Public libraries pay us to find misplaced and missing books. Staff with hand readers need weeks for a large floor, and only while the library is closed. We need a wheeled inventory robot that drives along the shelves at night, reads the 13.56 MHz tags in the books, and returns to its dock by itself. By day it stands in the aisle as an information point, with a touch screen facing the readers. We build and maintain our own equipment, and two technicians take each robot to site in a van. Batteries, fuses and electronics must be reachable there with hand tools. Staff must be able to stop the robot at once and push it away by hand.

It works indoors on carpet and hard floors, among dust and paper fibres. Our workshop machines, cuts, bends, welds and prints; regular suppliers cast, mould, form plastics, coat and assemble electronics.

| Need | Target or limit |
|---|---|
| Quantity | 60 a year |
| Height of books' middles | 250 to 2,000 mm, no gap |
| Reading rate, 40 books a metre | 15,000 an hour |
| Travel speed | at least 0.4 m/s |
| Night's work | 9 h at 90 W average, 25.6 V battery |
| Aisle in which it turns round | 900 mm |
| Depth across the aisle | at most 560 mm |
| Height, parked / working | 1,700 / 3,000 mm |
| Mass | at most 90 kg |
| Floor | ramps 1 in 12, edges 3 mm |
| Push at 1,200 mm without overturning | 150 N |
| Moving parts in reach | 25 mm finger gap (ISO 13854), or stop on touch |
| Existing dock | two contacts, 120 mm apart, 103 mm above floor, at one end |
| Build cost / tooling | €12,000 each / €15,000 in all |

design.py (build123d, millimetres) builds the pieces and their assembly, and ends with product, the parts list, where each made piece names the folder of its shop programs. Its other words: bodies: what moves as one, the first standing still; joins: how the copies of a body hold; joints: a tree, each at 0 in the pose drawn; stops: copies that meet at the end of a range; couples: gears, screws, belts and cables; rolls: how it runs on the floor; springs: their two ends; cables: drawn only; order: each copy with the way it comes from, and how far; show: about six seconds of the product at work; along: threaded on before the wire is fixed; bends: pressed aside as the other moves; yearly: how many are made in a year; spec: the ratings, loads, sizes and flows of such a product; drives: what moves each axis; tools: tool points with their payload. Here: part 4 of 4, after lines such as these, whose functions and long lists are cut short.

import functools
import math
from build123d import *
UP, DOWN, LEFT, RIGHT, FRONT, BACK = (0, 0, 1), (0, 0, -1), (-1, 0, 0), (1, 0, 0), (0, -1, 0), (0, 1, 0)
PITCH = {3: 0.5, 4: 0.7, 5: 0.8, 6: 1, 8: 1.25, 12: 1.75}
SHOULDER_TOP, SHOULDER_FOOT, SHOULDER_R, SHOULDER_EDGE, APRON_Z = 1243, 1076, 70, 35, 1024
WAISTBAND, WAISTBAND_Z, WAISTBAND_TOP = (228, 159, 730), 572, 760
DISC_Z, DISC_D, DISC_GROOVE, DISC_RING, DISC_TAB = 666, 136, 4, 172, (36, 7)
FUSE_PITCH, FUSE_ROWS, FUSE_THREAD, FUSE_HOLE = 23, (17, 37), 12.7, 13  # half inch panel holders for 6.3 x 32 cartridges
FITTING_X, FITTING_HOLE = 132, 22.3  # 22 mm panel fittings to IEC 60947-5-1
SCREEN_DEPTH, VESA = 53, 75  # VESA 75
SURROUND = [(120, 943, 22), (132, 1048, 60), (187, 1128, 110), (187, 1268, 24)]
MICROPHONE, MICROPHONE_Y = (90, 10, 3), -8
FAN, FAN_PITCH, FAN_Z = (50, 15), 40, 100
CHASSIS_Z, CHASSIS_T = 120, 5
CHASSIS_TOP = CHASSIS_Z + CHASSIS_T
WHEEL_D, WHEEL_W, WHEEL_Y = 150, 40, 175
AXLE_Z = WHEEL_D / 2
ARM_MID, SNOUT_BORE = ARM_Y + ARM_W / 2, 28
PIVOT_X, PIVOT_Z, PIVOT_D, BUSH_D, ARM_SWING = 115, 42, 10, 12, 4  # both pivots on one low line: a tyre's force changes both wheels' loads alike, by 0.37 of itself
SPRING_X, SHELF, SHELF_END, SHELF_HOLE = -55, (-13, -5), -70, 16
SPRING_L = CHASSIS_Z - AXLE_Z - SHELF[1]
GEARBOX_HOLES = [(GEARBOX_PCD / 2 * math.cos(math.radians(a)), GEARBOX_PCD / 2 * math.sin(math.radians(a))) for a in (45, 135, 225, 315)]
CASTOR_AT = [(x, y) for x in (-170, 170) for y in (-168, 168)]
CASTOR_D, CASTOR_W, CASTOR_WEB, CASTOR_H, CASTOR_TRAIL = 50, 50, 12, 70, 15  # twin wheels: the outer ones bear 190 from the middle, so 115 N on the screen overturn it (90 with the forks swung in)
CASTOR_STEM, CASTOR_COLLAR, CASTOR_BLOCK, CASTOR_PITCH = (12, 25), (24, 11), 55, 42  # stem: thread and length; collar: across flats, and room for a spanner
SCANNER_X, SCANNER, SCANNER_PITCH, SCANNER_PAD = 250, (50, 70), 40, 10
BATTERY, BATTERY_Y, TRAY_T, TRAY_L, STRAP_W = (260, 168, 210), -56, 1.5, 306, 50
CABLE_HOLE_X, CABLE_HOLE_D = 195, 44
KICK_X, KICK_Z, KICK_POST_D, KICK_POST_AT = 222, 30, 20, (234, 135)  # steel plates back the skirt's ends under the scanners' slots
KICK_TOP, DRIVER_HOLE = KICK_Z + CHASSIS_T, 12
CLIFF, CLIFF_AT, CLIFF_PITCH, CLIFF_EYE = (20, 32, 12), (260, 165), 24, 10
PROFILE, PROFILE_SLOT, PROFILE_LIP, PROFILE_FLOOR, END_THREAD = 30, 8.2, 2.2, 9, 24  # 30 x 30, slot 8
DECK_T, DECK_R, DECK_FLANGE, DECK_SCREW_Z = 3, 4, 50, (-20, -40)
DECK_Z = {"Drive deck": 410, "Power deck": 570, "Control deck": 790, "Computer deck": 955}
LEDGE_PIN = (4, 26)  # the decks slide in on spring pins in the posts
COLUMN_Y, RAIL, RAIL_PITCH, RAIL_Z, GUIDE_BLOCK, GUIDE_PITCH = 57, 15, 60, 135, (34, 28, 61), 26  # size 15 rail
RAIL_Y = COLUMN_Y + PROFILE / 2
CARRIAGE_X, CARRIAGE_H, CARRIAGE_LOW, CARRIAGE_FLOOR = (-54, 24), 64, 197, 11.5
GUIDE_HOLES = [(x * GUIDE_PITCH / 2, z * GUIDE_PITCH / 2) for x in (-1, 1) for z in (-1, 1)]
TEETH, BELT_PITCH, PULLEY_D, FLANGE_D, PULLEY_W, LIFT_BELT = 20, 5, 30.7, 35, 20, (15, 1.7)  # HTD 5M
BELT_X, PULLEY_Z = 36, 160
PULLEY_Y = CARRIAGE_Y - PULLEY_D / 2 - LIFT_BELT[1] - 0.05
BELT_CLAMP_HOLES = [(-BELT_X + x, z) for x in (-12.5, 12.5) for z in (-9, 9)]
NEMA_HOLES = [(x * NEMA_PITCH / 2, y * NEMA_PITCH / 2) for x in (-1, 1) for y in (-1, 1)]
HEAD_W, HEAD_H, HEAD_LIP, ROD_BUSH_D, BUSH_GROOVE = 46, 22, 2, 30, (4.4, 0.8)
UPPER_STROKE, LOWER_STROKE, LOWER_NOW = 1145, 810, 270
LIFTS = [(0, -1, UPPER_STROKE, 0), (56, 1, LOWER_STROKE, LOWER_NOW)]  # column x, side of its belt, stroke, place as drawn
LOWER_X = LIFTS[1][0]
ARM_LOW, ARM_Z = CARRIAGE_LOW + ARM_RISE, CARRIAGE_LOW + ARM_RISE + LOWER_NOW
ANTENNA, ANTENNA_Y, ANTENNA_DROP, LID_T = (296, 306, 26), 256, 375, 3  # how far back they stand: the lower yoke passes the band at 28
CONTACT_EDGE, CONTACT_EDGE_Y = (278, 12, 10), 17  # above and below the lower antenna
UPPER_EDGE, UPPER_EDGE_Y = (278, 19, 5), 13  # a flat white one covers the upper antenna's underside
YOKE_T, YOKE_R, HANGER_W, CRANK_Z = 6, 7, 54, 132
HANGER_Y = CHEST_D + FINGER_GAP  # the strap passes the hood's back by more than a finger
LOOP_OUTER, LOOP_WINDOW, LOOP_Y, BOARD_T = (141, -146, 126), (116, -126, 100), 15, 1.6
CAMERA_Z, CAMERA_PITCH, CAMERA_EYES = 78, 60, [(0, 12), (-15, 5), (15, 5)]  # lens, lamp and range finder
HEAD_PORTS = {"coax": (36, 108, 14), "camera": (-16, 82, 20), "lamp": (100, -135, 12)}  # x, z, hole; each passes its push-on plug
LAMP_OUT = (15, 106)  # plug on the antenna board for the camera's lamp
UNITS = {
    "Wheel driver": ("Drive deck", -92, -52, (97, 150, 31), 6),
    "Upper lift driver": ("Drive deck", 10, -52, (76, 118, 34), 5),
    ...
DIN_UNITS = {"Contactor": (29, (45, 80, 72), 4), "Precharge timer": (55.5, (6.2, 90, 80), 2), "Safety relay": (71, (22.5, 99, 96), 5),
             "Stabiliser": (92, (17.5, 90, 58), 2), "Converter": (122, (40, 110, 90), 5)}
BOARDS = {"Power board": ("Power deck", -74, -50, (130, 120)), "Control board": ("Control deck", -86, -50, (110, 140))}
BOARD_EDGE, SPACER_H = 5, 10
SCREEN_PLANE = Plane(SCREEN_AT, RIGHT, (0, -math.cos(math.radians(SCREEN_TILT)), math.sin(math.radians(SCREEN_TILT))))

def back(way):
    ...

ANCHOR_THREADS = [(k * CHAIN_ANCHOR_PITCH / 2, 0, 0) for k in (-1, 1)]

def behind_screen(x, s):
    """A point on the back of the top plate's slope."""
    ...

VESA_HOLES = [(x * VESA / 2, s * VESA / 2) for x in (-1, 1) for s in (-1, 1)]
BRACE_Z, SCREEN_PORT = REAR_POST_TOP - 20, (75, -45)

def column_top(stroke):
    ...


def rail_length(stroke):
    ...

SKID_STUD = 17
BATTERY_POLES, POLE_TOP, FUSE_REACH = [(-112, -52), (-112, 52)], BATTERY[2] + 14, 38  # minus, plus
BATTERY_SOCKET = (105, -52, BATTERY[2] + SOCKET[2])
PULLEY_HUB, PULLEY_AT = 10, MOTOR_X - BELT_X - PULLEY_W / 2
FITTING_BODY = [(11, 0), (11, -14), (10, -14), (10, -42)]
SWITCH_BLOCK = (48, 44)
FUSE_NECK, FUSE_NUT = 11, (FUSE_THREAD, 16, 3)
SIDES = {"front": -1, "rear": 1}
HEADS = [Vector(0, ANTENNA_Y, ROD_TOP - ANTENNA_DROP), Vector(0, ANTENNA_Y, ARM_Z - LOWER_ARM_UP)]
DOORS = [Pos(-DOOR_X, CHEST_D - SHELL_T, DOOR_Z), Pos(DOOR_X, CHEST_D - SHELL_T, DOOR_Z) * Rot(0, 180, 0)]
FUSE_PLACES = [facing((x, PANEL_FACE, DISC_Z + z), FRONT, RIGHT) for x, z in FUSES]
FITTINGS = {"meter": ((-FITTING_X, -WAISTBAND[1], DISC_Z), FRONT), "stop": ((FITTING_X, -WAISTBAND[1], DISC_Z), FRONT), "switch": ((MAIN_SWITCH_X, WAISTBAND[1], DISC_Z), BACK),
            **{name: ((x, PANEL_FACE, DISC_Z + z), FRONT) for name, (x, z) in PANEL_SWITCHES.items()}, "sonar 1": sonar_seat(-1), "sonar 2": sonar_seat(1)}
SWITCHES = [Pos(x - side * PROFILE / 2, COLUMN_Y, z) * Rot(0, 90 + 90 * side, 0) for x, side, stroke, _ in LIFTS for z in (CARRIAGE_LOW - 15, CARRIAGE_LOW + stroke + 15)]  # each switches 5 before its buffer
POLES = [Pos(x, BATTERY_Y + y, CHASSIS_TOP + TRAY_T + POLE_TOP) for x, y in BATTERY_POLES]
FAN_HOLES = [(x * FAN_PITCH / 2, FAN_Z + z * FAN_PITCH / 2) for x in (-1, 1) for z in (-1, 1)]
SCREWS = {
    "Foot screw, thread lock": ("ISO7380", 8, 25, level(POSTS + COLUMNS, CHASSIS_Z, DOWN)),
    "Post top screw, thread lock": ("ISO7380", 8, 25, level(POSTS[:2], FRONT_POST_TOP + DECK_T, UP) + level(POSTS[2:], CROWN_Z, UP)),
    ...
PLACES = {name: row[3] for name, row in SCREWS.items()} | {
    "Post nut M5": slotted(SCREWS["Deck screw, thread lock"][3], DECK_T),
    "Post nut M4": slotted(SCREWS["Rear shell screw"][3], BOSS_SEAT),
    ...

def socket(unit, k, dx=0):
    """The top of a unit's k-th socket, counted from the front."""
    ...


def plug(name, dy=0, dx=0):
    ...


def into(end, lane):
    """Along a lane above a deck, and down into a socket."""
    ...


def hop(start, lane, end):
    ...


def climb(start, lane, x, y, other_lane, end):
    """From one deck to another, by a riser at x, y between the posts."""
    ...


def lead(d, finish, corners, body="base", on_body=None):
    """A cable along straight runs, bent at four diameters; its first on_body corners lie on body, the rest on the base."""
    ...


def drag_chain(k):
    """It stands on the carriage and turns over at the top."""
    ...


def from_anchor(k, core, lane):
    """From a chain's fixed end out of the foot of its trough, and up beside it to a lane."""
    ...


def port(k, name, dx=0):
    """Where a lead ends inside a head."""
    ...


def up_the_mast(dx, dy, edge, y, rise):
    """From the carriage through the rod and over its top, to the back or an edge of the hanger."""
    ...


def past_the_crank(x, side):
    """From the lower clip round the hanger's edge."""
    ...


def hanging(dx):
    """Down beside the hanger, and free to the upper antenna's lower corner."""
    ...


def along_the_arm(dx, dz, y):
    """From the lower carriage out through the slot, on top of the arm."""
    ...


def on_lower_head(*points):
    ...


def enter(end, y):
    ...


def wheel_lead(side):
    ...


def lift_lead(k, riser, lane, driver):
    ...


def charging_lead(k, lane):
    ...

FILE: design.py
def scanner_lead(side, riser, lane, k):
    z = CHASSIS_Z - SCANNER_PAD - 15
    return [(side * (SCANNER_X - SCANNER[0] / 2), 0, z), (riser, 0, z), (riser, 0, lane), *into(socket("Network switch", k), lane)]


def field_lead(side, lane):
    z, riser = CHASSIS_Z - SCANNER_PAD - 26, side * (CABLE_HOLE_X - 13)
    return [(side * (SCANNER_X - SCANNER[0] / 2), 7, z), (riser, 4, z), (riser, 4, lane), *into(plug(f"end {1 + (side > 0)}", dx=2), lane)]


def cliff_leads(side, lane):
    """From one sensor to the other under the scanner's plane, and on to the board."""
    x, y, z, behind, riser = side * (CLIFF_AT[0] - CLIFF[0] / 2), CLIFF_AT[1], KICK_TOP + 6, side * (KICK_X - 3), side * (CABLE_HOLE_X - 13)
    return [[(x, y, z), (behind, y, z), (behind, -y + 4, z), (x, -y + 4, z)],
            [(x, -y - 4, z), (behind, -y - 4, z + 6), (behind, -40, z + 6), (side * 200, -22, z + 6), (riser, -4, z + 16), (riser, -4, lane), *into(plug(f"end {1 + (side > 0)}", dx=-2), lane)]]


def limit_lead(k, lane):
    at = (SWITCHES[k] * Pos(4, -6, 0)).position
    return [(at.X, at.Y, at.Z + (-8 if k % 2 else 8)), (at.X, at.Y, lane), (at.X, 24, lane), *into(plug(f"limit {k + 1}"), lane)]


def fan_lead(k, lane):
    at = (DOORS[k] * Pos(-21, -11, FAN_Z)).position
    return [(at.X, at.Y, at.Z - FAN[0] / 2), (at.X, at.Y, lane), (at.X, 24, lane), *into(plug(f"fan {k + 1}"), lane)]


def from_fitting(name, dx, run, dz=0):
    (x, y, z), way = FITTINGS[name]
    start = Vector(x + dx, y, z + dz) + Vector(way) * (FITTING_BODY[1][1] - SWITCH_BLOCK[1] if name == "switch" else FITTING_BODY[-1][1])
    return [start, start - Vector(way) * run]


def fuse_lead(n, run, x, y, lane):
    """Two cores from a holder's terminals to its plug on the power board."""
    start = (FUSE_PLACES[n - 1] * Pos(0, 0, FITTING_BODY[-1][1])).position
    return [start, start + Vector(0, run, 0), (x, y, lane), *into(plug(f"fuse {n}"), lane)]


def release_lead(y, lane, other_lane, end):
    """From behind the switch panel over the power board, and down beside its deck."""
    return [(-70, y, lane), (-164, y, lane), (-164, y, other_lane), *into(end, other_lane)]


def sonar_lead(n, lane):
    start, riser = from_fitting(f"sonar {n}", 0, 14)
    return [start, riser, (riser.X, riser.Y, lane), (0.8 * riser.X, -4, lane), *into(plug(f"sonar {n}"), lane)]


def from_pole(k, riser, lane):
    x, y, z = POLES[k].position + (Vector(-FUSE_REACH, 0, -12) if k else Vector(-17, 0, 2.6))
    return [(x, y, z), (riser, y, z), (riser, y, lane)]


def from_screen(dx):
    start = behind_screen(SCREEN_PORT[0] + dx, SCREEN_PORT[1])
    return [start + SCREEN_PLANE.z_dir * DECK_T, start - SCREEN_PLANE.z_dir * 28]


RED, JET, CORD, DATA, MOTOR = "red rubber", "black rubber", "#77797c plastic", "#2f6fd8 plastic", "#e07a1f plastic"
LIFTED, LAMP_Y, CLIP_Y = ("upper head", "lower head"), ANTENNA_Y - YOKE_T - 2.5, HANGER_Y + YOKE_T + 3.5
EDGE_Y, EDGE_Z = CONTACT_EDGE_Y - CONTACT_EDGE[1] / 2, ANTENNA[1] / 2 + 4  # where the contact edges' leads enter

# Rails
#   25.6 V, always live: battery > 40 A fuse on its pole > power board. The dock's 7 A join here, by the two contacts, F2 and diodes, so the contacts are dead until docked.
#     Only the two brake release switches hang on it, behind F1 (2 A). All else is behind the main switch, on the dock too; there the computers sleep.
#   25.6 V, 28 A peak: main switch (40 A) > F3 (30 A) > contactor (40 A) > wheel driver (2 x 10 A peak) and both lift drivers (4 A each).
#   24 V, 1 A, regulated from the battery's 20 to 29.2 V: F5 > stabiliser > safety relay, timer and contactor coil. F5 also feeds the battery meter.
#   12 V, 10 A: F4 > converter > both computers, screen, tag reader, network switch (which feeds the scanners) and control board.
#   F1 to F5 (2, 10, 30, 7.5 and 2 A) stand from left to right in the switch panel under the round lid, each on a two-core lead from the power board.
#   The power board's plugs differ by their job: battery XT60 pins, dock XT30 pins, motors Mini-Fit Sr., converter MSTB, small outputs JST XH; only the main switch and the fuses have XT sockets.
# Loads and inputs
#   Wheel motors with brake, Hall sensors and encoder: wheel driver, one hybrid cable each (orange).
#   Lift motors with brake and absolute encoder: a lift driver each, one hybrid cable each (orange). The three drivers and the battery's management board
#     (charge, current, temperature) hang on the control board's CAN bus; a driver stops when the board falls silent.
#   Stop button: two channels to the safety relay, which takes away the drivers' safe torque enable and drops the contactor; all four brakes close.
#     The reset button works only while the contactor's mirror contact is closed. The relay then fills the drivers' capacitors through 15 ohms, and the timer closes the contactor 0.5 s later.
#   Key switch: opens the stop loop, and feeds the wheel driver's brake release input alone, so that staff can push the robot.
#   Lift release switch: while it is held left or right, it feeds the brake release input of the upper or the lower lift's driver, which goes straight to the brake's coil.
#     The head can then be raised by hand; left alone, it sinks slowly against the driver's dynamic brake.
#   Control board: it stops the wheels by itself for the scanners' field outputs, four cliff sensors and two sonars. Any of the three contact edges (under each head, and on the lower)
#     stops both lifts within 2 mm and backs them off. It reads four limit switches and the safety relay, and switches two fans and two head lamps.
#     Its plugs differ by their job: supply JST VH 2, CAN PH 3, serial link PH 4, fans and lamps XH 2, single sensors XH 3, and each end's cliff sensors and scanner field XH 4.
#   Two laser scanners, reader and computers: network switch (blue). The microphone plugs into the screen.
#   The control board talks to the navigation computer through a USB to serial lead. Inside the body the leads are tied to posts and decks, and the ties are left out
#   Each head: coaxial cable to the tag reader, USB to the inventory computer, a red and black lamp pair and the contact edges' lead, all through its drag chain.
cables = [
    lead(5, RED, from_pole(1, -170, 622) + into(plug("battery", 4), 622)),
    lead(5, JET, from_pole(0, -170, 612) + [(-170, -24, 612), *into(plug("battery", -4), 612)]),
    *[lead(5, RED, from_fitting("switch", 2 * dx, 30) + into(plug("switch", dx=dx), DISC_Z)) for dx in (-4, 4)],
    lead(4, JET, charging_lead(0, 630)), lead(4, RED, charging_lead(1, 640)),
    *[lead(1.6, colour, from_fitting("meter", dx, 16) + into(plug("meter", dy), DISC_Z)) for colour, dx, dy in ((RED, -2, 1.25), (JET, 2, -1.25))],
    lead(5, CORD, from_fitting("stop", 0, 18) + [(FITTING_X, 60 - WAISTBAND[1], 712), *into(socket("Safety relay", 0, 3.5), 712)]),
    lead(4, RED, fuse_lead(1, 14, -48, -78, 618)), lead(5, RED, fuse_lead(2, 20, -74, -88, 628)), lead(7, RED, fuse_lead(3, 18, -28, -48, 624)),
    lead(5, RED, fuse_lead(4, 24, -16, -60, 618)), lead(4, RED, fuse_lead(5, 16, 6, -90, 640)),
    lead(3, CORD, from_fitting("lifts", -6, 12, 3) + [(-60, -72, 650), *into(plug("release", dx=-1), 650)]),
    lead(3, CORD, from_fitting("lifts", 4, 14, -4) + from_fitting("key", -5, 14, -4)[::-1]),
    *[lead(3, CORD, from_fitting(name, 4, 12, 5) + [(x, -86, lane), *into(socket("Safety relay", k, -3.5), lane)]) for name, x, k, lane in (("reset", 46, 0, 690), ("key", 34, 1, 706))],
    lead(3, CORD, from_fitting("key", 0, 16, -6) + release_lead(-66, 608, 498, socket("Wheel driver", 2))),
    lead(3, CORD, from_fitting("lifts", -5, 12, -4) + release_lead(-78, 618, 502, socket("Upper lift driver", 3))),
    lead(3, CORD, from_fitting("lifts", 0, 14, -7) + release_lead(-100, 606, 488, socket("Lower lift driver", 3))),
    lead(8, MOTOR, wheel_lead(-1), "front arm", 2), lead(8, MOTOR, wheel_lead(1), "rear arm", 2),
    lead(8, MOTOR, lift_lead(0, -172, 503, "Upper lift driver")), lead(8, MOTOR, lift_lead(1, 190, 486, "Lower lift driver")),
    lead(5, DATA, scanner_lead(-1, -191, 888, 4)), lead(5, DATA, scanner_lead(1, 206, 850, 5)),
    lead(3, CORD, field_lead(-1, 840)), lead(3, CORD, field_lead(1, 894)),
    *[lead(3, CORD, run) for side, lane in ((-1, 832), (1, 899)) for run in cliff_leads(side, lane)],
    lead(3, CORD, sonar_lead(1, 880)), lead(3, CORD, sonar_lead(2, 884)),
    *[lead(3, CORD, limit_lead(k, lane)) for k, lane in enumerate((846, 868, 852, 874))],
    lead(3, CORD, fan_lead(0, 836)), lead(3, CORD, fan_lead(1, 841)),
    lead(6, JET, from_screen(-6) + into(socket("Inventory computer", 2), 1055)),
    lead(5, JET, from_screen(6) + [(190, -40, 1050), (190, -40, 700), *into(socket("Converter", 2, 3.5), 700)]),
    lead(3, JET, [(0, MICROPHONE_Y, SURROUND[-1][1]), (0, MICROPHONE_Y, SHOULDER_TOP), SCREEN_PLANE.from_local_coords((0, 56, -35))]),
    lead(7, JET, hop(plug("motors"), 684, socket("Contactor", 3))),
    lead(6, JET, hop(plug("converter"), 716, socket("Converter", 4))),
    lead(4, JET, hop(plug("control"), 698, socket("Stabiliser", 0))),
    lead(3, JET, hop(socket("Stabiliser", 1), 690, socket("Safety relay", 4, 3.5))),
    lead(2, RED, hop(plug("precharge"), 696, socket("Safety relay", 4, -3.5))),
    lead(4, CORD, hop(socket("Safety relay", 2, -3.5), 690, socket("Contactor", 0, -3.5))),
    lead(3, CORD, hop(socket("Safety relay", 3, -3.5), 686, socket("Precharge timer", 1))),
    lead(3, CORD, hop(socket("Precharge timer", 0), 672, socket("Contactor", 0, 3.5))),
    lead(5, DATA, hop(socket("Network switch", 1), 856, socket("Tag reader", 1))),
    *[lead(4, CORD, hop(socket(a, k, 3.5), lane, socket(b, k, -3.5))) for a, b in (("Wheel driver", "Upper lift driver"), ("Upper lift driver", "Lower lift driver")) for k, lane in ((0, 470), (1, 468))],
    lead(4, CORD, climb(Vector(BATTERY_SOCKET) + Vector(0, BATTERY_Y, CHASSIS_TOP + TRAY_T), 356, 174, -100, 470, socket("Lower lift driver", 0, 3.5))),
    lead(4, CORD, climb(socket("Safety relay", 1, 3.5), 736, 180, -62, 476, socket("Lower lift driver", 1, 3.5))),
    lead(7, JET, climb(socket("Contactor", 2), 680, -204, -26, 490, socket("Wheel driver", 3))),
    lead(7, JET, climb(socket("Contactor", 1, -3.5), 682, -180, -90, 480, socket("Upper lift driver", 2))),
    lead(7, JET, climb(socket("Contactor", 1, 3.5), 708, 170, -20, 494, socket("Lower lift driver", 2))),
    lead(3, CORD, climb(socket("Safety relay", 3, 3.5), 728, 170, -40, 866, plug("stop"))),
    lead(5, JET, climb(socket("Converter", 0, -3.5), 730, 170, -100, 1034, socket("Navigation computer", 0))),
    lead(5, JET, climb(socket("Converter", 0, 3.5), 718, 170, -10, 1030, socket("Inventory computer", 0))),
    lead(5, JET, climb(socket("Converter", 1, -3.5), 690, 170, -90, 862, socket("Tag reader", 0))),
    lead(5, JET, climb(socket("Converter", 1, 3.5), 692, 200, -70, 846, socket("Network switch", 0))),
    lead(5, JET, climb(socket("Converter", 3), 734, -180, -50, 822, plug("supply"))),
    lead(5, DATA, climb(socket("Network switch", 2), 860, 170, -60, 1036, socket("Inventory computer", 1))),
    lead(5, DATA, climb(socket("Network switch", 3), 878, 170, -50, 1044, socket("Navigation computer", 1))),
    lead(4, CORD, climb(plug("link"), 862, -170, -60, 1028, socket("Navigation computer", 2))),
    lead(4, CORD, climb(plug("can"), 828, -190, -40, 470, socket("Wheel driver", 0, -3.5))),
    drag_chain(0), drag_chain(1),
    *[lead(3, JET, from_anchor(k, 2, 858 + 4 * k) + into(socket("Tag reader", 3 - k), 858 + 4 * k)) for k in (0, 1)],
    *[lead(4, JET, from_anchor(k, 3, 1030 + 8 * k) + into(socket("Inventory computer", 4 - k), 1030 + 8 * k)) for k in (0, 1)],
    *[lead(3, RED, from_anchor(k, 1, lane) + into(plug(f"lamp {k + 1}"), lane)) for k, lane in enumerate((828, 846))],
    *[lead(2, CORD, from_anchor(k, 0, lane) + into(plug(name), lane)) for k, (name, lane) in enumerate((("upper edge", 816), ("edges", 838)))],
    lead(3, JET, up_the_mast(-5, 2, 4, CLIP_Y, 13) + past_the_crank(4, port(0, "coax").X) + enter(port(0, "coax"), CLIP_Y), LIFTED[0]),
    lead(4, JET, up_the_mast(0, 6, -3, CLIP_Y, 15) + past_the_crank(-3, -33) + [(-33, CLIP_Y, port(0, "camera").Z + 40), *enter(port(0, "camera"), HANGER_Y + 24)], LIFTED[0]),
    *[lead(1.6, colour, hanging(dx) + enter(port(0, "lamp", dx), LAMP_Y - 6), LIFTED[0]) for colour, dx in ((RED, 1.3), (JET, -1.3))],
    lead(2, JET, hanging(-4) + enter(HEADS[0] + Vector(HEAD_PORTS["lamp"][0], UPPER_EDGE_Y - UPPER_EDGE[1] / 2, -ANTENNA[1] / 2 - 1.5), LAMP_Y), LIFTED[0]),
    lead(3, JET, along_the_arm(5, 6, LAMP_Y - 5) + enter(port(1, "coax"), LAMP_Y - 10), LIFTED[1]),
    lead(4, JET, along_the_arm(-5, 1, LAMP_Y - 5) + enter(port(1, "camera"), LAMP_Y - 14), LIFTED[1]),
    *[lead(1.6, colour, along_the_arm(1, dz, LAMP_Y) + [(LOWER_X + 19 + dx, LAMP_Y, ARM_Z + 25 + dz), *enter(port(1, "lamp", dx), LAMP_Y)], LIFTED[1])
      for colour, dx, dz in ((RED, 1.3, -4), (JET, -1.3, -6))],
    lead(2, CORD, along_the_arm(1, 3, LAMP_Y) + on_lower_head((LOWER_X + 14, -YOKE_T - 2.5, EDGE_Z), (LOWER_X + 14, EDGE_Y, EDGE_Z)), LIFTED[1]),
    lead(2, CORD, on_lower_head((130, EDGE_Y, EDGE_Z), (130, -1.5, EDGE_Z), (130, -1.5, -EDGE_Z), (130, EDGE_Y, -EDGE_Z)), LIFTED[1]),
    *[lead(1.3, colour, [h + Vector(LAMP_OUT[0] + dx, y, z) for y, z in ((LOOP_Y - BOARD_T, LAMP_OUT[1]), (6, LAMP_OUT[1]), (6, CAMERA_Z), (LOOP_Y - BOARD_T, CAMERA_Z))], body)
      for h, body in zip(HEADS, LIFTED) for colour, dx in ((RED, 1), (JET, -1))],
]


# ======== Product


def c(name, *numbers):
    return [f"{name}-{n}" for n in numbers or (1,)]


def span(name, first, last):
    return c(name, *range(first, last + 1))


def share(name, k, count=None):
    """The copies that belong to the first (k = 0) or second of two like units."""
    half = (count or len(PLACES[name])) // 2
    return span(name, k * half + 1, (k + 1) * half)


def where(name, test=lambda p: True):
    return [f"{name}-{n + 1}" for n, place in enumerate(PLACES[name]) if test(place.position)]


def put(names, way=None, travel=60, **more):
    return {"put": names, **({"from": list(way), "travel": travel} if way else {}), **more}


def along_axis(names, travel=55, before=lambda p: (), **more):
    """Screws and inserts go in along their own axes; before gives the moves that bring one there from outside."""
    paths = {}
    for name in names:
        kind, _, number = name.rpartition("-")
        place = Plane(PLACES[kind][int(number) - 1])
        paths.setdefault((tuple(round(v * travel, 4) for v in place.z_dir), *before(place.origin)), []).append(name)
    return [put(copies, path=[list(move) for move in path], **more) for path, copies in paths.items()]


def group(name, steps, way=None, travel=60, **more):
    return [{"group": name, "steps": steps}, put(["@" + name], way, travel, **more)]


def thread(male, d, start, end, pitch=None):
    return {"male": male, "d": d, "pitch": pitch or PITCH[d], "from": list(start), "to": list(end)}


def tapped(d, points, way, depth):
    return [thread(False, d, p, Vector(p) + Vector(way) * depth) for p in points]


def bought(name, finish, material, grams=None, threads=None):
    return {"bought": name, "finish": finish, "material": material} | ({"grams": grams} if grams else {}) | ({"threads": threads} if threads else {})


WHITE, GREY, DARK, BLACK, SILVER = "white plastic", "#6d7482 paint", "#34333a paint", "black paint", "aluminium"
MADE = {  # material and finish: pieces
    ("mild steel S235", BLACK): ["Chassis", "Kick plate", "Motor bracket", "Battery tray", "Battery strap"],
    ("steel C45", "blackened steel"): ["Axle", "Pivot pin", "Spring guide"],
    ("free-cutting steel 11SMnPb30", "blackened steel"): ["Bearing spacer", "Hub spacer", "Idler spacer"],
    ("spring steel", "blackened steel"): ["Suspension spring"],
    ("stainless steel 304", "stainless steel"): ["Rod"],
    ("copper", "nickel"): ["Charging contact"],
    ("aluminium 6061-T6", SILVER): ["Swing arm", "Front swing arm", "Pivot clevis", "Retaining ring", "Castor block", "Kick post", "Carriage", "Rod cap", "Mast block", "Upper column head", "Lower column head", "Arm foot", "Lower arm"],
    ("aluminium 6063-T6", SILVER): ["Front post", "Rear post", "Upper column", "Lower column", "Upper nut strip", "Lower nut strip", "Upper trough", "Lower trough"],
    ("aluminium 5052-H32", SILVER): [*DECK_Z, "Top plate", "Slot stay"],
    ("aluminium 5052-H32", BLACK): ["Hanger", "Lower yoke"],
    ("acetal (POM)", "black plastic"): ["Rod bush"],
    ("ABS", WHITE): ["Lower front shell", "Lower rear shell", "Chest front shell", "Chest rear shell", "Left skirt", "Right skirt", "Skirt side", "Service door", "Door frame", "Antenna lid",
                     "Flare boss", "Waist boss", "Waistband boss", "Chest boss", "Skirt side block", "Skirt end block", "Skirt splice", "Slot frame", "Seam tab", "Seam lug", "Waistband lug", "Hatch collar", "Switch panel"],
    ("ABS", "#43205c paint"): ["Band"],
    ("ABS", GREY): ["Front waistband", "Left rear waistband", "Right rear waistband", "Waist disc", "Hatch ring"],
    ("PETG", GREY): ["Screen surround", "Hood"],
    ("PETG", DARK): ["Left shoulder", "Right shoulder"],
    ("PETG", "white paint"): ["Antenna case"],
    ("PA12", "black plastic"): ["Scanner pad", "Contact block"],
    ("FR4", "green plastic"): ["Antenna board", "Power board", "Control board"],
}
WHEEL_MOTOR = "brushless DC servo motor 24 V 100 W 0.32 N m 3000 rpm, right-angle planetary gearbox 30:1, spring brake 0.15 N m, Hall sensors, 1000-line encoder"  # a harder brake would lift the trailing castors
LIFT_MOTOR = "closed-loop stepper NEMA 23, 24 V 1 N m, planetary gearbox 5:1, power-off brake 0.5 N m, multi-turn absolute encoder"
WHEEL = "drive wheel 150 x 40, polyurethane tyre cast on an aluminium hub, bore 17 with keyway"
CASTOR, STEEL, ZINC = "twin-wheel swivel castor 50 mm, 80 kg, polyurethane wheels, stem M12 x 25 with locking patch", "mild steel S235", "zinc steel"
UPPER_GUIDE, LOWER_GUIDE = [f"profile rail size 15 x {rail_length(stroke):.0f} with HGH15CA block" for _, _, stroke, _ in LIFTS]
PANEL_THREAD = [thread(True, 22, (0, 0, 0), (0, 0, -14), 1)]
MAIN_SWITCH = "rotary main switch 40 A DC, 22 mm panel fitting with clip-on contact block"
BOUGHT = {
    "Wheel gearmotor": bought(WHEEL_MOTOR, "black paint", "aluminium 6061-T6", 2850, tapped(5, [(x, y, 0) for x, y in GEARBOX_HOLES], DOWN, 10)),
    "Wheel gearmotor shaft": bought(WHEEL_MOTOR, "steel", "steel C45", 60),
    "Lift gearmotor": bought(LIFT_MOTOR, "black paint", "aluminium 6061-T6", 1900, tapped(5, [(x, y, 0) for x, y in NEMA_HOLES], DOWN, 10)),
    "Lift gearmotor shaft": bought(LIFT_MOTOR, "steel", "steel C45", 60),
    "Drive wheel": bought(WHEEL, SILVER, "aluminium 6061-T6", 460),
    "Tyre": bought(WHEEL, "#2b3442 plastic", "TPU", 270),  # tyres and belts are cast polyurethane
    "Axle key": bought("parallel key DIN 6885 A 5 x 5 x 14", "steel", "steel C45"),
    "Pivot bush": bought("flanged plain bush 10 x 12 x 12, self-lubricating", "bronze", "sintered bronze"),
    "Droop stop": bought("rubber washer 22 x 10 x 3", "black rubber", "rubber NR"),
    "Stop washer": bought("wide washer ISO 7093 M8", ZINC, STEEL),
    "Castor stem": bought(CASTOR, ZINC, STEEL, 85, [thread(True, CASTOR_STEM[0], (0, 0, 0), (0, 0, CASTOR_STEM[1]))]),
    "Castor fork": bought(CASTOR, ZINC, STEEL, 150),
    "Castor wheel": bought(CASTOR, "#2b3442 plastic", "TPU", 90),
    "Skid": bought("domed polyamide glide 26 x 16 with steel stud M8", "black plastic", "PA6", 18, [thread(True, 8, (0, 0, 0), (0, 0, SKID_STUD))]),
    "Cliff sensor": bought("infrared floor sensor with background suppression, 12 V, switching output", "black plastic", "PC", 12),
    "Sonar": bought("ultrasonic proximity switch 12 V, range 1.2 m, 22 mm panel fitting", "#6d7482 plastic", "PBT-GF30", 25, PANEL_THREAD),
    "Laser scanner": bought("2D laser scanner 270 deg, 10 m, 12 V 3 W, Ethernet and a switching output for its field", "black plastic", "PC", 130, tapped(3, [(0, k * SCANNER_PITCH / 2, 0) for k in (-1, 1)], UP, 7)),
    "Contact lug": bought("ring terminal M6 for 2.5 mm2", "tin", "copper"),
    "Battery": bought("lithium iron phosphate battery 25.6 V 40 Ah with management board, CAN socket, protection and thermistor", "#24508f plastic", "ABS", 10000,
                      tapped(6, [(x, y, POLE_TOP) for x, y in BATTERY_POLES], DOWN, 10)),
    "Battery fuse": bought("terminal fuse 40 A 58 V in a covered holder for an M6 pole", "#c0202a plastic", "copper", 45),
    "Pole lug": bought("ring terminal M6 for 6 mm2", "tin", "copper"),
    "Battery pad": bought("self-adhesive foam strip 40 x 5", "black rubber", "foam"),
    "Wheel driver": bought("two-channel brushless driver 24 V 2 x 10 A, CAN, with safe torque off, brake outputs and brake release input", "black paint", "aluminium 6063-T6", 450),
    "Lift driver": bought("closed-loop stepper driver 24 V 4 A, CAN, with safe torque off, dynamic brake, brake output and brake release input", "black paint", "aluminium 6063-T6", 280),
    "Tag reader": bought("two-channel RFID reader 13.56 MHz ISO 15693, 4 W output, filtered 12 V supply, Ethernet", SILVER, "aluminium 6063-T6", 550),
    "Network switch": bought("Ethernet switch, five ports of which two supply 12 V, with wireless module, 12 V 5 W", "dark grey paint", "aluminium 6063-T6", 220),
    "Navigation computer": bought("fanless mini PC 12 V 15 W with inertial sensor", "dark grey paint", "aluminium 6063-T6", 750),
    "Inventory computer": bought("fanless dual-core PC, 8 GB, 256 GB SSD, 12 V 20 W", "dark grey paint", "aluminium 6063-T6", 750),
    "DIN rail": bought("top hat rail EN 60715 35 x 7.5", ZINC, STEEL),
    "Contactor": bought("DC contactor 40 A with mirror contact, coil 24 V with suppressor, rail clip", "#d5d5d0 plastic", "PA6-GF30", 330),
    "Safety relay": bought("two-channel safety relay 24 V with monitored reset and feedback loop, four contacts, rail clip", "#e3c21b plastic", "PA6", 160),
    "Precharge timer": bought("on-delay timer relay 24 V, 0.5 s, 6.2 wide, rail clip", "#d5d5d0 plastic", "PA6", 35),
    "Stabiliser": bought("DC converter 18 to 36 V in, 24 V 24 W out, rail clip", "#d5d5d0 plastic", "PA6", 80),
    "Converter": bought("DC converter 24 V to 12 V 120 W, rail clip", SILVER, "aluminium 6063-T6", 500),
    "Board spacer": bought("hexagon spacer M3 x 10, male and female", "brass", "brass C360", None, [thread(True, 3, (0, 0, 0), (0, 0, -5)), thread(False, 3, (0, 0, SPACER_H), (0, 0, 3))]),
    "Upper rail": bought(UPPER_GUIDE, "steel", "hardened shaft steel", 1790),
    "Lower rail": bought(LOWER_GUIDE, "steel", "hardened shaft steel", 1300),
    **{name: bought(unit, "steel", "hardened shaft steel", 180, tapped(4, [(x, GUIDE_BLOCK[1], z) for x, z in GUIDE_HOLES], FRONT, 5)) for name, unit in (("Upper guide block", UPPER_GUIDE), ("Lower guide block", LOWER_GUIDE))},

    "Belt clamp": bought("clamp plate for HTD 5M x 15", SILVER, "aluminium 6061-T6", None, tapped(4, [(x, 0, z) for x, z in BELT_CLAMP_HOLES], FRONT, 8)),
    "Pulley": bought("toothed pulley HTD 5M, 20 teeth, 15 wide, bore 14 with keyway", SILVER, "aluminium 6061-T6", None, tapped(4, [(0, 13, -PULLEY_HUB / 2)], FRONT, 6)),
    "Idler": bought("toothed idler HTD 5M, 20 teeth, 15 wide, bored for two 608 bearings", SILVER, "aluminium 6061-T6"),
    "Upper lift belt": bought("endless toothed belt HTD 5M x 15, steel cord, 2555 long", "black rubber", "TPU", 160),
    "Lower lift belt": bought("endless toothed belt HTD 5M x 15, steel cord, 1885 long", "black rubber", "TPU", 120),
    "Bottom buffer": bought("rubber buffer 15 x 40 with steel stud M5", "black rubber", "rubber NR", 14, [thread(True, 5, (0, 0, 0), (0, 0, -CHASSIS_T))]),  # the stud is cut to the plate's thickness
    "Chain bracket": bought("moving end bracket of a drag chain 10 x 12 inside, R34, with strain relief", "black plastic", "PA6-GF30"),
    "Chain anchor": bought("fixed end bracket of a drag chain 10 x 12 inside, R34, with strain relief", "black plastic", "PA6-GF30", None, tapped(4, ANCHOR_THREADS, BACK, 11)),
    "Limit switch": bought("inductive proximity limit and home switch 12 V, range 4 mm, on its slot holder", "#e07a1f plastic", "PBT-GF30", 15),
    "Camera": bought("USB camera module with 12 V lamp and range finder", "black plastic", "PC", 25),
    "Grommet": bought("grommet for a hole of 14 in a wall of 9", "black rubber", "rubber EPDM"),
    "Camera grommet": bought("grommet for a hole of 20 in a wall of 9", "black rubber", "rubber EPDM"),
    "Contact edge": bought("self-adhesive contact edge 12 x 10 x 278, normally closed, 12 V", "black rubber", "rubber EPDM", 30),
    "Upper contact edge": bought("self-adhesive flat contact edge 19 x 5 x 278, normally closed, 12 V", "white rubber", "rubber EPDM", 25),
    **{name: bought("self-adhesive nylon brush strip 18 x 1.5, cut to length", "black plastic", "PA6") | {"flexible": True} for name in ("Left flare brush", "Right flare brush", "Waist brush", "Chest brush")},
    "Microphone": bought("self-adhesive USB microphone array 90 x 10", "#34333a plastic", "PC", 8),
    "Ledge pin": bought("slotted spring pin ISO 8752 4 x 26", "blackened steel", "spring steel"),
    "Chassis grommet": bought("grommet for a hole of 44 in a wall of 5", "black rubber", "rubber EPDM"),
    "Cable clip": bought("self-adhesive cable clip 24 x 16", "black plastic", "PA6"),
    "Cable tie": bought("cable tie 4 x 150", "black plastic", "PA6"),
    "Rod end bush": bought("ribbed cable protection bush for tube 25 x 1.5", "black rubber", "TPE"),
    "Screen": bought("open-frame touch screen 13.3 inch, 12 V 8 W, VESA 75", "#2f6fd8 plastic", "glass", 1300, tapped(4, [(x, s, -SCREEN_DEPTH) for x, s in VESA_HOLES], UP, 9)),
    "Battery meter": bought("battery meter 24 V, 22 mm panel fitting", "#4f78b8 plastic", "PC", 30, PANEL_THREAD),
    "Emergency stop button": bought("emergency stop button, 22 mm, latching, two NC contacts", "#c0202a plastic", "PA6", 45, PANEL_THREAD),
    "Main switch": bought(MAIN_SWITCH, "black plastic", "PA6", 40, PANEL_THREAD),
    "Main switch block": bought(MAIN_SWITCH, "#d5d5d0 plastic", "PA6", 110),
    "Brake release switch": bought("key switch 24 V 3 A, 22 mm panel fitting, one NO and two NC contacts", "black plastic", "PA6", 50, PANEL_THREAD),
    "Lift release switch": bought("selector switch 24 V 3 A, 22 mm panel fitting, three positions, sprung to the middle, two NO contacts", "black plastic", "PA6", 35, PANEL_THREAD),
    "Fuse holder": bought("panel fuse holder 30 A with its 32 V cartridge 6.3 x 32", "black plastic", "PBT-GF30", 15, [thread(True, FUSE_THREAD, (0, 0, 0), (0, 0, -FUSE_NECK), 1)]),
    "Holder nut": bought("panel nut, half inch fine thread", ZINC, STEEL, None, [thread(False, FUSE_THREAD, (0, 0, 0), (0, 0, FUSE_NUT[2]), 1)]),
    "Reset button": bought("push button 24 V, 22 mm panel fitting, one NO contact", "#2f6fd8 plastic", "PA6", 25, PANEL_THREAD),
    "Panel nut": bought("panel nut M22 x 1", "black plastic", "PA6-GF30", None, [thread(False, 22, (0, 0, 0), (0, 0, 4), 1)]),
    "Fan": bought("fan 50 x 15, 12 V 1 W, with filter mat", "black plastic", "PBT-GF30", 25, tapped(4, [(x, z - FAN_Z, 0) for x, z in FAN_HOLES], DOWN, FAN[1])),
    **{f"{on} nut M{d}": bought(f"slot nut M{d} for slot 8, with spring ball", ZINC, STEEL, None, [thread(False, d, (0, 0, -0.4), (0, 0, -7.3))]) for on in ("Post", "Column") for d in (4, 5)},
}
STANDARD = {
    "Pivot clip": "DIN6799 8", "Wheel bearing outer": "BEARING 6003", "Wheel bearing inner": "BEARING 6003", "Idler bearing outer": "BEARING 608", "Idler bearing inner": "BEARING 608",
    "Axle washer": "ISO7089 M12", "Axle nut": "ISO7040 M12", "Stop nut": "ISO7040 M8", "Skid nut": "ISO7040 M8", "Trough nut": "ISO10511 M4", "Lug nut": "ISO10511 M4", "Contact nut": "ISO4032 M6", "Bump stop": "FOOT 10x3", "Top buffer": "FOOT 10x3",
    "Stay pad": "FOOT 16x8", "Stay nut": "CLINCH M4", "Deck nut": "CLINCH M4", "Magnet": "MAGNET 6x3", "Door insert": "INSERT M3x4", "Panel insert": "INSERT M3x4", **{f"{on} insert": "INSERT M4x6" for on in ("Surround", "Cover", "Skirt", "Head")},
    **{name: f"{standard} {'' if standard == 'TAPPING' else 'M'}{d}x{length}" for name, (standard, d, length, _) in SCREWS.items()},
}
pieces = {name: {"folder": name.lower().replace(" ", "_"), "material": material, "finish": finish} for (material, finish), names in MADE.items() for name in names}
pieces |= BOUGHT | {name: {"bought": size} for name, size in STANDARD.items()}

bodies, joins, joints, stops, springs, couples, drives = {"base": c("Chassis")}, [], [], [], [], [], []
drive_steps, lift_steps, head_steps = [], [], []

for k, (name, y) in enumerate(SIDES.items()):
    n, out, inward = k + 1, (0, y, 0), (0, -y, 0)
    outers, inners, bushes = [share(kind, k, 4) for kind in ("Wheel bearing outer", "Wheel bearing inner", "Pivot bush")]
    arm, (axle, motor, shaft) = ("Front swing arm-1", "Swing arm-1")[k], [f"{kind}-{n}" for kind in ("Axle", "Wheel gearmotor", "Wheel gearmotor shaft")]
    bodies[f"{name} arm"] = [arm, motor, *c("Retaining ring", n), *outers, *bushes, *share("Gearbox screw, thread lock", k)]
    bodies[f"{name} wheel"] = [axle, shaft, *inners, *[f"{kind}-{n}" for kind in ("Drive wheel", "Tyre", "Axle key", "Bearing spacer", "Hub spacer", "Axle washer", "Axle nut")]]
    joins += [[part, arm, "press"] for part in outers + bushes] + [[f"Bump stop-{n}", "Chassis-1", "glue"]]
    joints += [{"name": f"{name} suspension", "type": "hinge", "on": "base", "moves": f"{name} arm", "at": [PIVOT_X, y * ARM_MID, PIVOT_Z], "axis": FRONT, "range": [-ARM_SWING, ARM_SWING]},
               {"name": f"{name} wheel", "type": "hinge", "on": f"{name} arm", "moves": f"{name} wheel", "at": [0, y * WHEEL_Y, AXLE_Z], "axis": BACK}]
    stops += [{"joint": f"{name} suspension", "at": -ARM_SWING, "between": [arm, f"Bump stop-{n}"]}, {"joint": f"{name} suspension", "at": ARM_SWING, "between": [arm, f"Droop stop-{n}"]}]
    springs += [{"copy": f"Suspension spring-{n}", "from": ["base", [SPRING_X, y * ARM_MID, CHASSIS_Z]], "to": [f"{name} arm", [SPRING_X, y * ARM_MID, CHASSIS_Z - SPRING_L]]}]
    drives += [{"joint": f"{name} wheel", "by": [motor, shaft], "rated": 5, "peak": 12, "speed": 382, "brake": True}]
    drive_steps += [
        put(c("Bump stop", n), DOWN, 10), put(c("Spring guide", n), DOWN),
        *along_axis(c("Spring guide screw, thread lock", n), 20), put(c("Suspension spring", n), DOWN, 110),
        *group(f"{name} drive", [
            put([arm]), put(bushes[:1], inward), put(bushes[1:], out), put([outers[1], inners[1]], inward, 70), put(c("Bearing spacer", n), inward), put([outers[0], inners[0]], inward),
            put([axle], inward, 110), put(c("Retaining ring", n), inward), put([motor, shaft], inward), *along_axis(share("Gearbox screw, thread lock", k)), put(c("Hub spacer", n), out),
            put(c("Axle key", n), RIGHT, 40), put(c("Drive wheel", n) + c("Tyre", n), out), put(c("Axle washer", n), out), put(c("Axle nut", n), out)], DOWN, 130),
        put(c("Pivot pin", n), out, 75), put(c("Pivot clip", n), DOWN, 30), put(c("Droop stop", n), DOWN), put(c("Stop washer", n), DOWN), put(c("Stop nut", n), DOWN)]

for n, (x, y) in enumerate(CASTOR_AT, 1):
    bodies[f"castor fork {n}"], bodies[f"castor wheel {n}"] = c("Castor fork", n), c("Castor wheel", n)
    joints += [{"name": f"castor swivel {n}", "type": "hinge", "on": "base", "moves": f"castor fork {n}", "at": [x, y, CASTOR_H], "axis": UP},
               {"name": f"castor wheel {n}", "type": "hinge", "on": f"castor fork {n}", "moves": f"castor wheel {n}", "at": [x + CASTOR_TRAIL, y, CASTOR_D / 2], "axis": BACK}]

for k, (name, (x, side, stroke, now)) in enumerate(zip(("upper", "lower"), LIFTS)):
    n, title, out, inward = k + 1, name.title(), (side, 0, 0), (-side, 0, 0)
    column, strip, track, block, belt, head = [f"{title} {kind}-1" for kind in ("column", "nut strip", "rail", "guide block", "lift belt", "column head")]
    carriage, clamp, motor, shaft, wheel_on_motor, top_wheel = [f"{kind}-{n}" for kind in ("Carriage", "Belt clamp", "Lift gearmotor", "Lift gearmotor shaft", "Pulley", "Idler")]
    outers, inners, switches = [share(kind, k, 4) for kind in ("Idler bearing outer", "Idler bearing inner", "Limit switch")]
    spacers = share("Idler spacer", k, 6)
    antenna = [f"{kind}-{n}" for kind in ("Antenna case", "Antenna board", "Camera", "Antenna lid")]
    yoke = c("Lower yoke" if k else "Hanger")
    carried = (c("Arm foot") + c("Lower arm") + c("Cable tie") + c("Contact edge", 1, 2) + where("Arm foot screw, thread lock") + where("Arm screw, thread lock") + where("Lower yoke screw, thread lock") if k else
               c("Rod") + c("Rod end bush", 1, 2) + c("Rod cap", 1, 2) + c("Mast block") + c("Cable clip", 1, 2) + c("Upper contact edge") + where("Rod clamp screw, thread lock") + where("Hanger screw, thread lock"))
    bodies[f"{name} head"] = [carriage, block, clamp, f"Chain bracket-{n}", *carried, *yoke, *antenna, *[s for kind in ("Carriage screw, thread lock", "Belt clamp screw, thread lock", "Chain bracket screw", "Yoke screw", "Lid screw", "Head board screw", "Head insert", "Grommet", "Camera grommet") for s in share(kind, k)]]
    bodies[f"{name} pulley"], bodies[f"{name} idler"] = [wheel_on_motor, shaft, f"Pulley set screw, thread lock-{n}"], [top_wheel, *outers]
    joins += [[part, top_wheel, "press"] for part in outers] + [[f"Top buffer-{n}", head, "glue"]] + [[i, antenna[0], "press"] for i in share("Head insert", k)]
    joints += [{"name": f"{name} lift", "type": "slide", "on": "base", "moves": f"{name} head", "at": [x, RAIL_Y + RAIL / 2, CARRIAGE_LOW + now], "axis": UP, "range": [-now, stroke - now],
                **({"after": {"upper lift": 300}} if k else {})},  # the heads share a plane: the controller raises the upper first
               {"name": f"{name} pulley", "type": "hinge", "on": "base", "moves": f"{name} pulley", "at": [x + side * BELT_X, PULLEY_Y, PULLEY_Z], "axis": RIGHT},
               {"name": f"{name} idler", "type": "hinge", "on": "base", "moves": f"{name} idler", "at": [x + side * BELT_X, PULLEY_Y, column_top(stroke) + HEAD_H / 2], "axis": RIGHT}]
    stops += [{"joint": f"{name} lift", "at": -now, "between": [carriage, f"Bottom buffer-{n}"]}, {"joint": f"{name} lift", "at": stroke - now, "between": [carriage, f"Top buffer-{n}"]}]
    couples += [{"follows": f"{name} pulley", "drive": f"{name} lift", "ratio": 360 / (TEETH * BELT_PITCH), "between": [wheel_on_motor, clamp], "belt": belt},
                {"follows": f"{name} idler", "drive": f"{name} pulley", "between": [top_wheel, wheel_on_motor], "belt": belt}]
    drives += [{"joint": f"{name} lift", "by": [motor, shaft], "rated": 80, "peak": 200, "speed": 100, "brake": True}]  # in service the driver holds it to the rated force
    in_column = lambda p: abs(p.X - x) < PROFILE / 2 + 1
    under_block = lambda p: abs(p.Z - CARRIAGE_LOW - now) < GUIDE_BLOCK[2] / 2 + 4
    lift_steps += [put(c("Bottom buffer", n), UP), *group(f"{name} lift", [
        put([column]), put([strip, *where("Column nut M5", in_column), *share("Column nut M4", k)], UP, 1300), put([track, block], BACK),
        *along_axis(where(f"{title} rail screw", lambda p: not under_block(p))), *along_axis(where(f"{title} rail screw", under_block), aside={block: [0, 0, 80]}),
        put(switches, inward), *along_axis(share("Switch screw", k)),
        *group(f"{name} lift drive", [put(c("Motor bracket", n)), put([motor, shaft], out), *along_axis(share("Lift motor screw, thread lock", k)), put([wheel_on_motor], inward), *along_axis(c("Pulley set screw, thread lock", n))], FRONT, 130),
        *along_axis(share("Bracket screw, thread lock", k)),
        *group(f"{name} column head", [put([head]), put(c("Top buffer", n), DOWN, 10), *([] if k else [put(c("Rod bush"), UP), *along_axis(c("Bush set screw, thread lock"))]),
                                       put(spacers[:1], out), *group(f"{name} idler", [put([top_wheel]), put([outers[0], inners[0]], inward), put(spacers[1:2], out), put([outers[1], inners[1]], out)], out),
                                       put(spacers[2:], out), *along_axis(c("Idler screw, thread lock", n))], UP),
        *along_axis(c("Column head screw, thread lock", n)), put([belt], in_place="wound"),  # it is slipped over both wheels with the motor bracket raised
        put([clamp], path=[[0, -4, 0], [0, 0, 30], [side * 60, 0, 0]]), put([carriage], BACK), *along_axis(share("Carriage screw, thread lock", k) + share("Belt clamp screw, thread lock", k)),
        put(c("Chain bracket", n), BACK), *along_axis(share("Chain bracket screw", k)),
        *([*group("lower arm", [put(c("Arm foot")), put(c("Lower arm"), BACK), *along_axis(where("Arm screw, thread lock"))], BACK), *along_axis(where("Arm foot screw, thread lock"))] if k else
          [*group("rod", [put(c("Rod")), put(c("Rod end bush", 1), DOWN), put(c("Rod end bush", 2), UP)], UP, 1300), put(c("Rod cap"), BACK), *along_axis(share("Rod clamp screw, thread lock", 0)),
           *group("slot stay", [put(c("Slot stay")), put(where("Stay nut"), FRONT, 20), put(c("Stay pad", 1, 2), BACK, 20)], RIGHT, 80), *along_axis(where("Stay screw, thread lock"))])],
        path=[[4, 0, 0]] * k + [[0, 0, 1400]]),  # the lower lift comes down a little aside, so that its switch passes the stay
        *along_axis(c("Foot screw, thread lock", 5 + k))]
    head_steps += [*group(f"{name} antenna", [put(antenna[:1]), *along_axis(share("Head insert", k)), put(antenna[1:3], FRONT), *along_axis(share("Head board screw", k)), put(antenna[3:], FRONT),
                                              *along_axis(share("Lid screw", k)), put(yoke, FRONT), *along_axis(share("Yoke screw", k)), put(c("Grommet", n) + c("Camera grommet", n), FRONT, 20),
                                              *([put(c("Contact edge", 1), DOWN, 15), put(c("Contact edge", 2), UP, 15)] if k else [put(c("Upper contact edge"), DOWN, 15)])], BACK, 100),
                   *along_axis(where("Lower yoke screw, thread lock" if k else "Hanger screw, thread lock"))]

UNIT_COPIES = dict(zip(UNITS, ("Wheel driver-1", "Lift driver-1", "Lift driver-2", "Tag reader-1", "Network switch-1", "Navigation computer-1", "Inventory computer-1")))
deck_steps = []
for name, z in DECK_Z.items():
    near = lambda p: abs(p.Z - z) < DECK_FLANGE
    joins += [[nut_copy, f"{name}-1", "press"] for nut_copy in where("Deck nut", near)]  # clinched: the sheet flows into the nut's undercut
    steps = [put(c(name)), put(where("Deck nut", near), DOWN), *[put([copy], UP) for unit, copy in UNIT_COPIES.items() if UNITS[unit][0] == name], *along_axis(where("Unit screw, thread lock", near))]
    for k, board in enumerate(BOARDS):
        if BOARDS[board][0] == name:
            if not k:
                steps += [put(c("DIN rail"), UP), *along_axis(where("DIN rail screw")), *[put(c(unit), RIGHT, 150) for unit in DIN_UNITS]]
            steps += [put(share("Board spacer", k, 8), UP), put(c(board), UP), *along_axis(share("Board screw", k))]
    deck_steps += [*group(name.lower(), steps, FRONT, 320), *along_axis(where("Deck screw, thread lock", near), 20, lambda p: [(0, p.Y, 0)]), *along_axis(where("Brace screw, thread lock", near), 20)]
for k, name in enumerate(("Upper trough", "Lower trough")):
    deck_steps += [*group(name.lower(), [put(c(name)), put(c("Chain anchor", k + 1), BACK, 80), *along_axis(share("Chain anchor screw", k))], BACK, 160),
                   *along_axis(share("Trough screw", k), 80), *along_axis(share("Trough nut", k), 15)]

post_steps = []  # pins and nuts share a slot, so they go in from the bottom up
for z in DECK_Z.values():
    below = lambda p: 0 < z - p.Z < DECK_FLANGE + LEDGE_PIN[0]
    post_steps += [*along_axis(where("Ledge pin", below), -35), put(where("Post nut M5", below), UP, 900)]
joins += [[pin, ("Front post-1", "Front post-2", "Rear post-1", "Rear post-2")[k % 4], "press"] for k, pin in enumerate(where("Ledge pin"))]

kick_steps = []
for k in (0, 1):
    kick_steps += [*group(f"kick plate {k + 1}", [put(c("Kick plate", k + 1)), put(share("Kick post", k, 4), UP), *along_axis(share("Kick post screw, thread lock", k)), put(share("Skid", k, 4), DOWN), put(share("Skid nut", k, 4), UP),
                                                  put(share("Cliff sensor", k, 4), UP), *along_axis(share("Cliff sensor screw", k))], DOWN, 130), *along_axis(share("Kick post top screw, thread lock", k))]

FRONT_SHELLS = {"Front waistband-1": (span("Waistband boss", 1, 4), span("Waistband lug", 1, 4)), "Lower front shell-1": (c("Flare boss", 1, 2) + c("Waist boss", 1, 2), span("Seam lug", 1, 4)),
                "Chest front shell-1": (span("Chest boss", 1, 4), span("Seam lug", 5, 8))}
REAR_SHELLS = {"Left rear waistband-1": (c("Waistband boss", 5, 7), (5, 7)), "Right rear waistband-1": (c("Waistband boss", 6, 8), (6, 8)),
               "Lower rear shell-1": (c("Flare boss", 3, 4) + c("Waist boss", 3, 4), (1, 2, 3, 4)), "Chest rear shell-1": (span("Chest boss", 5, 8), (9, 10, 11, 12))}
BRUSHES = {"Left flare brush-1": "Lower rear shell-1", "Right flare brush-1": "Lower rear shell-1", "Waist brush-1": "Left rear waistband-1", "Waist brush-2": "Right rear waistband-1",
           "Chest brush-1": "Chest rear shell-1", "Chest brush-2": "Chest rear shell-1"}
TABS = {tab: f"{part} rear shell-1" for k, part in enumerate(("Lower", "Chest")) for tab in share("Seam tab", k, 8)}
LININGS = BRUSHES | TABS | {"Slot frame-1": "Lower rear shell-1"}
joins += [[part, shell, "glue"] for part, shell in LININGS.items()]
ON_SHELL = {
    "Front waistband-1": [put(c("Hatch ring"), BACK), put(span("Magnet", 1, 3), BACK), *group("hatch collar", [put(c("Hatch collar")), *along_axis(where("Panel insert"), 30)], BACK),
                          put(c("Battery meter") + c("Emergency stop button"), FRONT), put(c("Panel nut", 1, 2), BACK)],
    "Left rear waistband-1": [put(c("Main switch"), BACK), put(c("Panel nut", 3), FRONT), put(c("Main switch block"), FRONT)],
    "Chest rear shell-1": [put(c("Door frame", 1, 2), FRONT), *along_axis(where("Door insert"))],
}
for n, side in enumerate(("Left", "Right"), 1):
    out = FITTINGS[f"sonar {n}"][1]
    ON_SHELL.setdefault(f"{side} rear waistband-1", []).extend([put(c("Sonar", n), out), put(c("Panel nut", 6 + n), back(out), 45)])


def shell_steps(shell, inside, path):
    return group(shell[:-2].lower(), [put([shell]), *inside, *ON_SHELL.get(shell, [])], path=path)


front_steps, rear_steps = [], []  # the front covers go on last, and each comes off by its own four screws; the waistband lies under the other two
for k, (shell, (studs, lugs)) in enumerate(FRONT_SHELLS.items()):
    nuts, outside = [span(kind, 4 * k + 1, 4 * k + 4) for kind in ("Lug nut", "Front shell screw")]
    joins += [[part, shell, "glue"] for part in studs + lugs] + [[*pair, "glue"] for pair in zip(nuts, lugs)]
    inside = [put(studs, BACK, 260), *[step for lug, its_nut in zip(lugs, nuts) for step in group(lug.lower(), [put([lug]), *along_axis([its_nut], 15)], BACK)]]
    under_the_shoulders = [[0, -47, -52]] * ("Chest" in shell)
    front_steps += [*shell_steps(shell, inside, under_the_shoulders + [[0, -260, 0]]), *along_axis(outside)]
for shell, (studs, numbers) in REAR_SHELLS.items():
    joins += [[stud, shell, "glue"] for stud in studs]
    inside = [put([part], FRONT, 260) for part, on in LININGS.items() if on == shell]
    rear_steps += [put(studs, BACK, 20), *along_axis(c("Rear shell screw", *numbers), 80), *shell_steps(shell, inside, [[0, 260, 0]])]

block_steps, skirt_steps = [], []  # the blocks are screwed to the chassis first, and the skirt is bonded to them in place
for k, (name, y) in enumerate(SIDES.items()):
    end, panel, band, end_block, blocks = ("Left skirt-1", "Right skirt-1")[k], f"Skirt side-{k + 1}", f"Band-{k + 1}", f"Skirt end block-{k + 1}", share("Skirt side block", k, 4)
    inserts = share("Skirt insert", k, 4) + c("Skirt insert", 5 + k)
    joins += [[part, panel, "glue"] for part in [band, end, *blocks]] + [[part, end, "glue"] for part in (band, end_block)] + [[f"Skirt splice-{k + 1}", part, "glue"] for part in (end, panel)] + [[*pair, "press"] for pair in zip(inserts, [*blocks, end_block])]
    block_steps += [step for i, block in zip(inserts, [*blocks, end_block]) for step in group(block.lower(), [put([block]), *along_axis([i], 15)], UP, 30)]
    skirt_steps += group(f"{name} skirt", [put([band]), put([end], DOWN, 130), put([panel], DOWN, 130), put(c("Skirt splice", k + 1), DOWN, 130)], path=[[y * 75, 0, 0], [0, y * 470, 0]])

COVERS = {"Hood-1": span("Cover insert", 1, 4), "Left shoulder-1": span("Cover insert", 5, 8), "Right shoulder-1": span("Cover insert", 9, 12), "Screen surround-1": where("Surround insert")}
joins += [[i, cover, "press"] for cover, inserts in COVERS.items() for i in inserts]  # all inserts are knurled and melted in
joins += [[i, f"Door frame-{k + 1}", "press"] for k in (0, 1) for i in share("Door insert", k)] + [[frame, "Chest rear shell-1", "glue"] for frame in c("Door frame", 1, 2)]
joins += [[f"Magnet-{n + k}", on, "glue"] for k, on in ((0, "Hatch ring-1"), (3, "Waist disc-1")) for n in (1, 2, 3)] + [[f"Magnet-{n + 3}", f"Magnet-{n}", "magnet"] for n in (1, 2, 3)]
joins += [[clip, "Hanger-1", "glue"] for clip in c("Cable clip", 1, 2)] + [["Cable tie-1", "Lower arm-1", "tie"]]
joins += [[edge, "Antenna case-2", "glue"] for edge in c("Contact edge", 1, 2)] + [["Upper contact edge-1", "Antenna case-1", "glue"], ["Microphone-1", "Screen surround-1", "glue"]]
joins += [[part, "Slot stay-1", how] for kind, how in (("Stay nut", "press"), ("Stay pad", "glue")) for part in c(kind, 1, 2)]
joins += [["Main switch block-1", "Main switch-1", "clamp"], ["Hatch collar-1", "Hatch ring-1", "glue"]] + [[i, "Hatch collar-1", "press"] for i in where("Panel insert")]
joins += [["Hatch ring-1", "Front waistband-1", "glue"], ["Rod-1", "Rod cap-1", "clamp"], ["Rod-1", "Rod cap-2", "clamp"]]
joins += [[f"{unit}-1", "DIN rail-1", "clamp"] for unit in DIN_UNITS] + [[bush, "Rod-1", "press"] for bush in c("Rod end bush", 1, 2)] + [["Battery pad-1", "Battery strap-1", "glue"]]


def cover_steps(cover, way=None, travel=60, **more):
    return group(cover[:-2].lower(), [put([cover]), *along_axis(COVERS[cover], 15)], way, travel, **more)


ON_PANEL = zip(c("Lift release switch") + c("Brake release switch") + c("Reset button") + span("Fuse holder", 1, 5), span("Panel nut", 4, 6) + span("Holder nut", 1, 5))
BATTERY_WAY = [[0, 0, 38], [0, -300, 0]]  # over the band and under the lowest deck: it is changed with only the lower front shell off
order = [
    put(c("Chassis")), put(c("Chassis grommet", 1, 2), UP, 20),
    put(c("Front post", 1, 2), UP), *along_axis(span("Foot screw, thread lock", 1, 2)),
    put(c("Rear post", 1, 2), UP), *along_axis(span("Foot screw, thread lock", 3, 4)), put(where("Post nut M4"), UP, 1050), *post_steps,
    put(c("Pivot clevis", 1, 2), DOWN), *along_axis(where("Clevis screw, thread lock")), *lift_steps, *drive_steps,
    put(span("Castor block", 1, 4), DOWN), *along_axis(where("Castor block screw, thread lock"), 20),
    *[put([f"Castor {part}-{n}" for part in ("stem", "fork", "wheel")], DOWN) for n in range(1, 5)],
    put(c("Scanner pad", 1, 2), DOWN), put(c("Laser scanner", 1, 2), DOWN), *along_axis(where("Scanner screw")),
    *[step for n in (1, 2) for step in group(f"contact {n}", [put(c("Contact block", n)), put(c("Charging contact", n), LEFT), put(c("Contact nut", 2 * n - 1), RIGHT),
                                                               put(c("Contact lug", n), RIGHT), put(c("Contact nut", 2 * n), RIGHT)], DOWN)],
    *along_axis(where("Contact block screw")), *kick_steps,
    put(c("Battery tray"), path=BATTERY_WAY), put(c("Battery"), path=BATTERY_WAY), *group("battery strap", [put(c("Battery strap")), put(c("Battery pad"), DOWN, 220)], path=BATTERY_WAY),
    *along_axis(where("Battery screw, thread lock")), put(c("Pole lug") + c("Battery fuse"), UP), *along_axis(where("Pole screw")),
    *deck_steps,
    *group("top plate", [put(c("Top plate")), put(c("Screen"), SCREEN_PLANE.z_dir), *along_axis(where("Screen screw"))], FRONT, 320),
    *along_axis(where("Post top screw, thread lock"), 26), *along_axis(c("Brace screw, thread lock", 9), 15),
    *block_steps, *along_axis(where("Skirt screw")), *skirt_steps,
    *[step for cover in list(COVERS)[:3] for step in cover_steps(cover, UP, 300)], *along_axis(where("Cover screw"), 20),
    *cover_steps("Screen surround-1", SCREEN_PLANE.z_dir, 300), *along_axis(where("Surround screw"), 20, lambda p: [(0, 0, -40), (0, 60, 0), (math.copysign(200, p.X), 0, 0)]),
    put(c("Microphone"), UP, 20), *rear_steps, *along_axis(where("Waistband screw")), *front_steps,
    *[step for k in (0, 1) for step in group(f"door {k + 1}", [put(c("Service door", k + 1)), put(c("Fan", k + 1), FRONT), *along_axis(share("Fan screw", k))], BACK)], *along_axis(where("Door screw")),
    put(c("Mast block"), BACK), put(c("Rod cap", 2), FRONT), *along_axis(share("Rod clamp screw, thread lock", 1)), *head_steps,
    put(c("Cable clip", 1, 2), BACK), put(c("Cable tie"), in_place="tied"),
    *group("switch panel", [put(c("Switch panel")), *[step for fitting, its_nut in ON_PANEL for step in (put([fitting], FRONT), put([its_nut], BACK))]], FRONT, 80), *along_axis(where("Panel screw")),
    *group("waist disc", [put(c("Waist disc")), put(span("Magnet", 4, 6), BACK)], FRONT),
]

product = {
    "name": "Library inventory robot",
    "yearly": 60,
    "pieces": pieces, "bodies": bodies, "joins": joins, "joints": joints, "stops": stops, "springs": springs, "couples": couples, "drives": drives,
    "rolls": {"along": RIGHT, "wheels": [["front wheel", "Tyre-1"], ["rear wheel", "Tyre-2"], *[[f"castor wheel {n}", f"Castor wheel-{n}"] for n in range(1, 5)]]},
    "tools": [{"on": f"Antenna case-{n}", "at": list(head + Vector(0, ANTENNA[2], CAMERA_Z)), "payload_kg": 0} for n, head in enumerate(HEADS, 1)],  # the lifts carry only their heads
    "bends": [[row, "Lower arm-1"] for row in BRUSHES],
    "cables": cables,
    "order": order,
    "show": [
        {"move": {"upper lift": 650, "lower lift": -LOWER_NOW + 30}, "seconds": 1.5},
        {"move": {"roll": 800}, "seconds": 1.5},
        {"move": {"upper lift": UPPER_STROKE, "lower lift": LOWER_STROKE - LOWER_NOW}, "seconds": 1.5},
        {"move": {"roll": 0}, "seconds": 1.5},
        {"move": {"lower lift": 0, "upper lift": 0}, "seconds": 1.5},
    ],
    "spec": {"grams": 70000, "volts": 25.6, "watts": 90, "run_hours": 9, "size": [598, 504, 1486]},
}
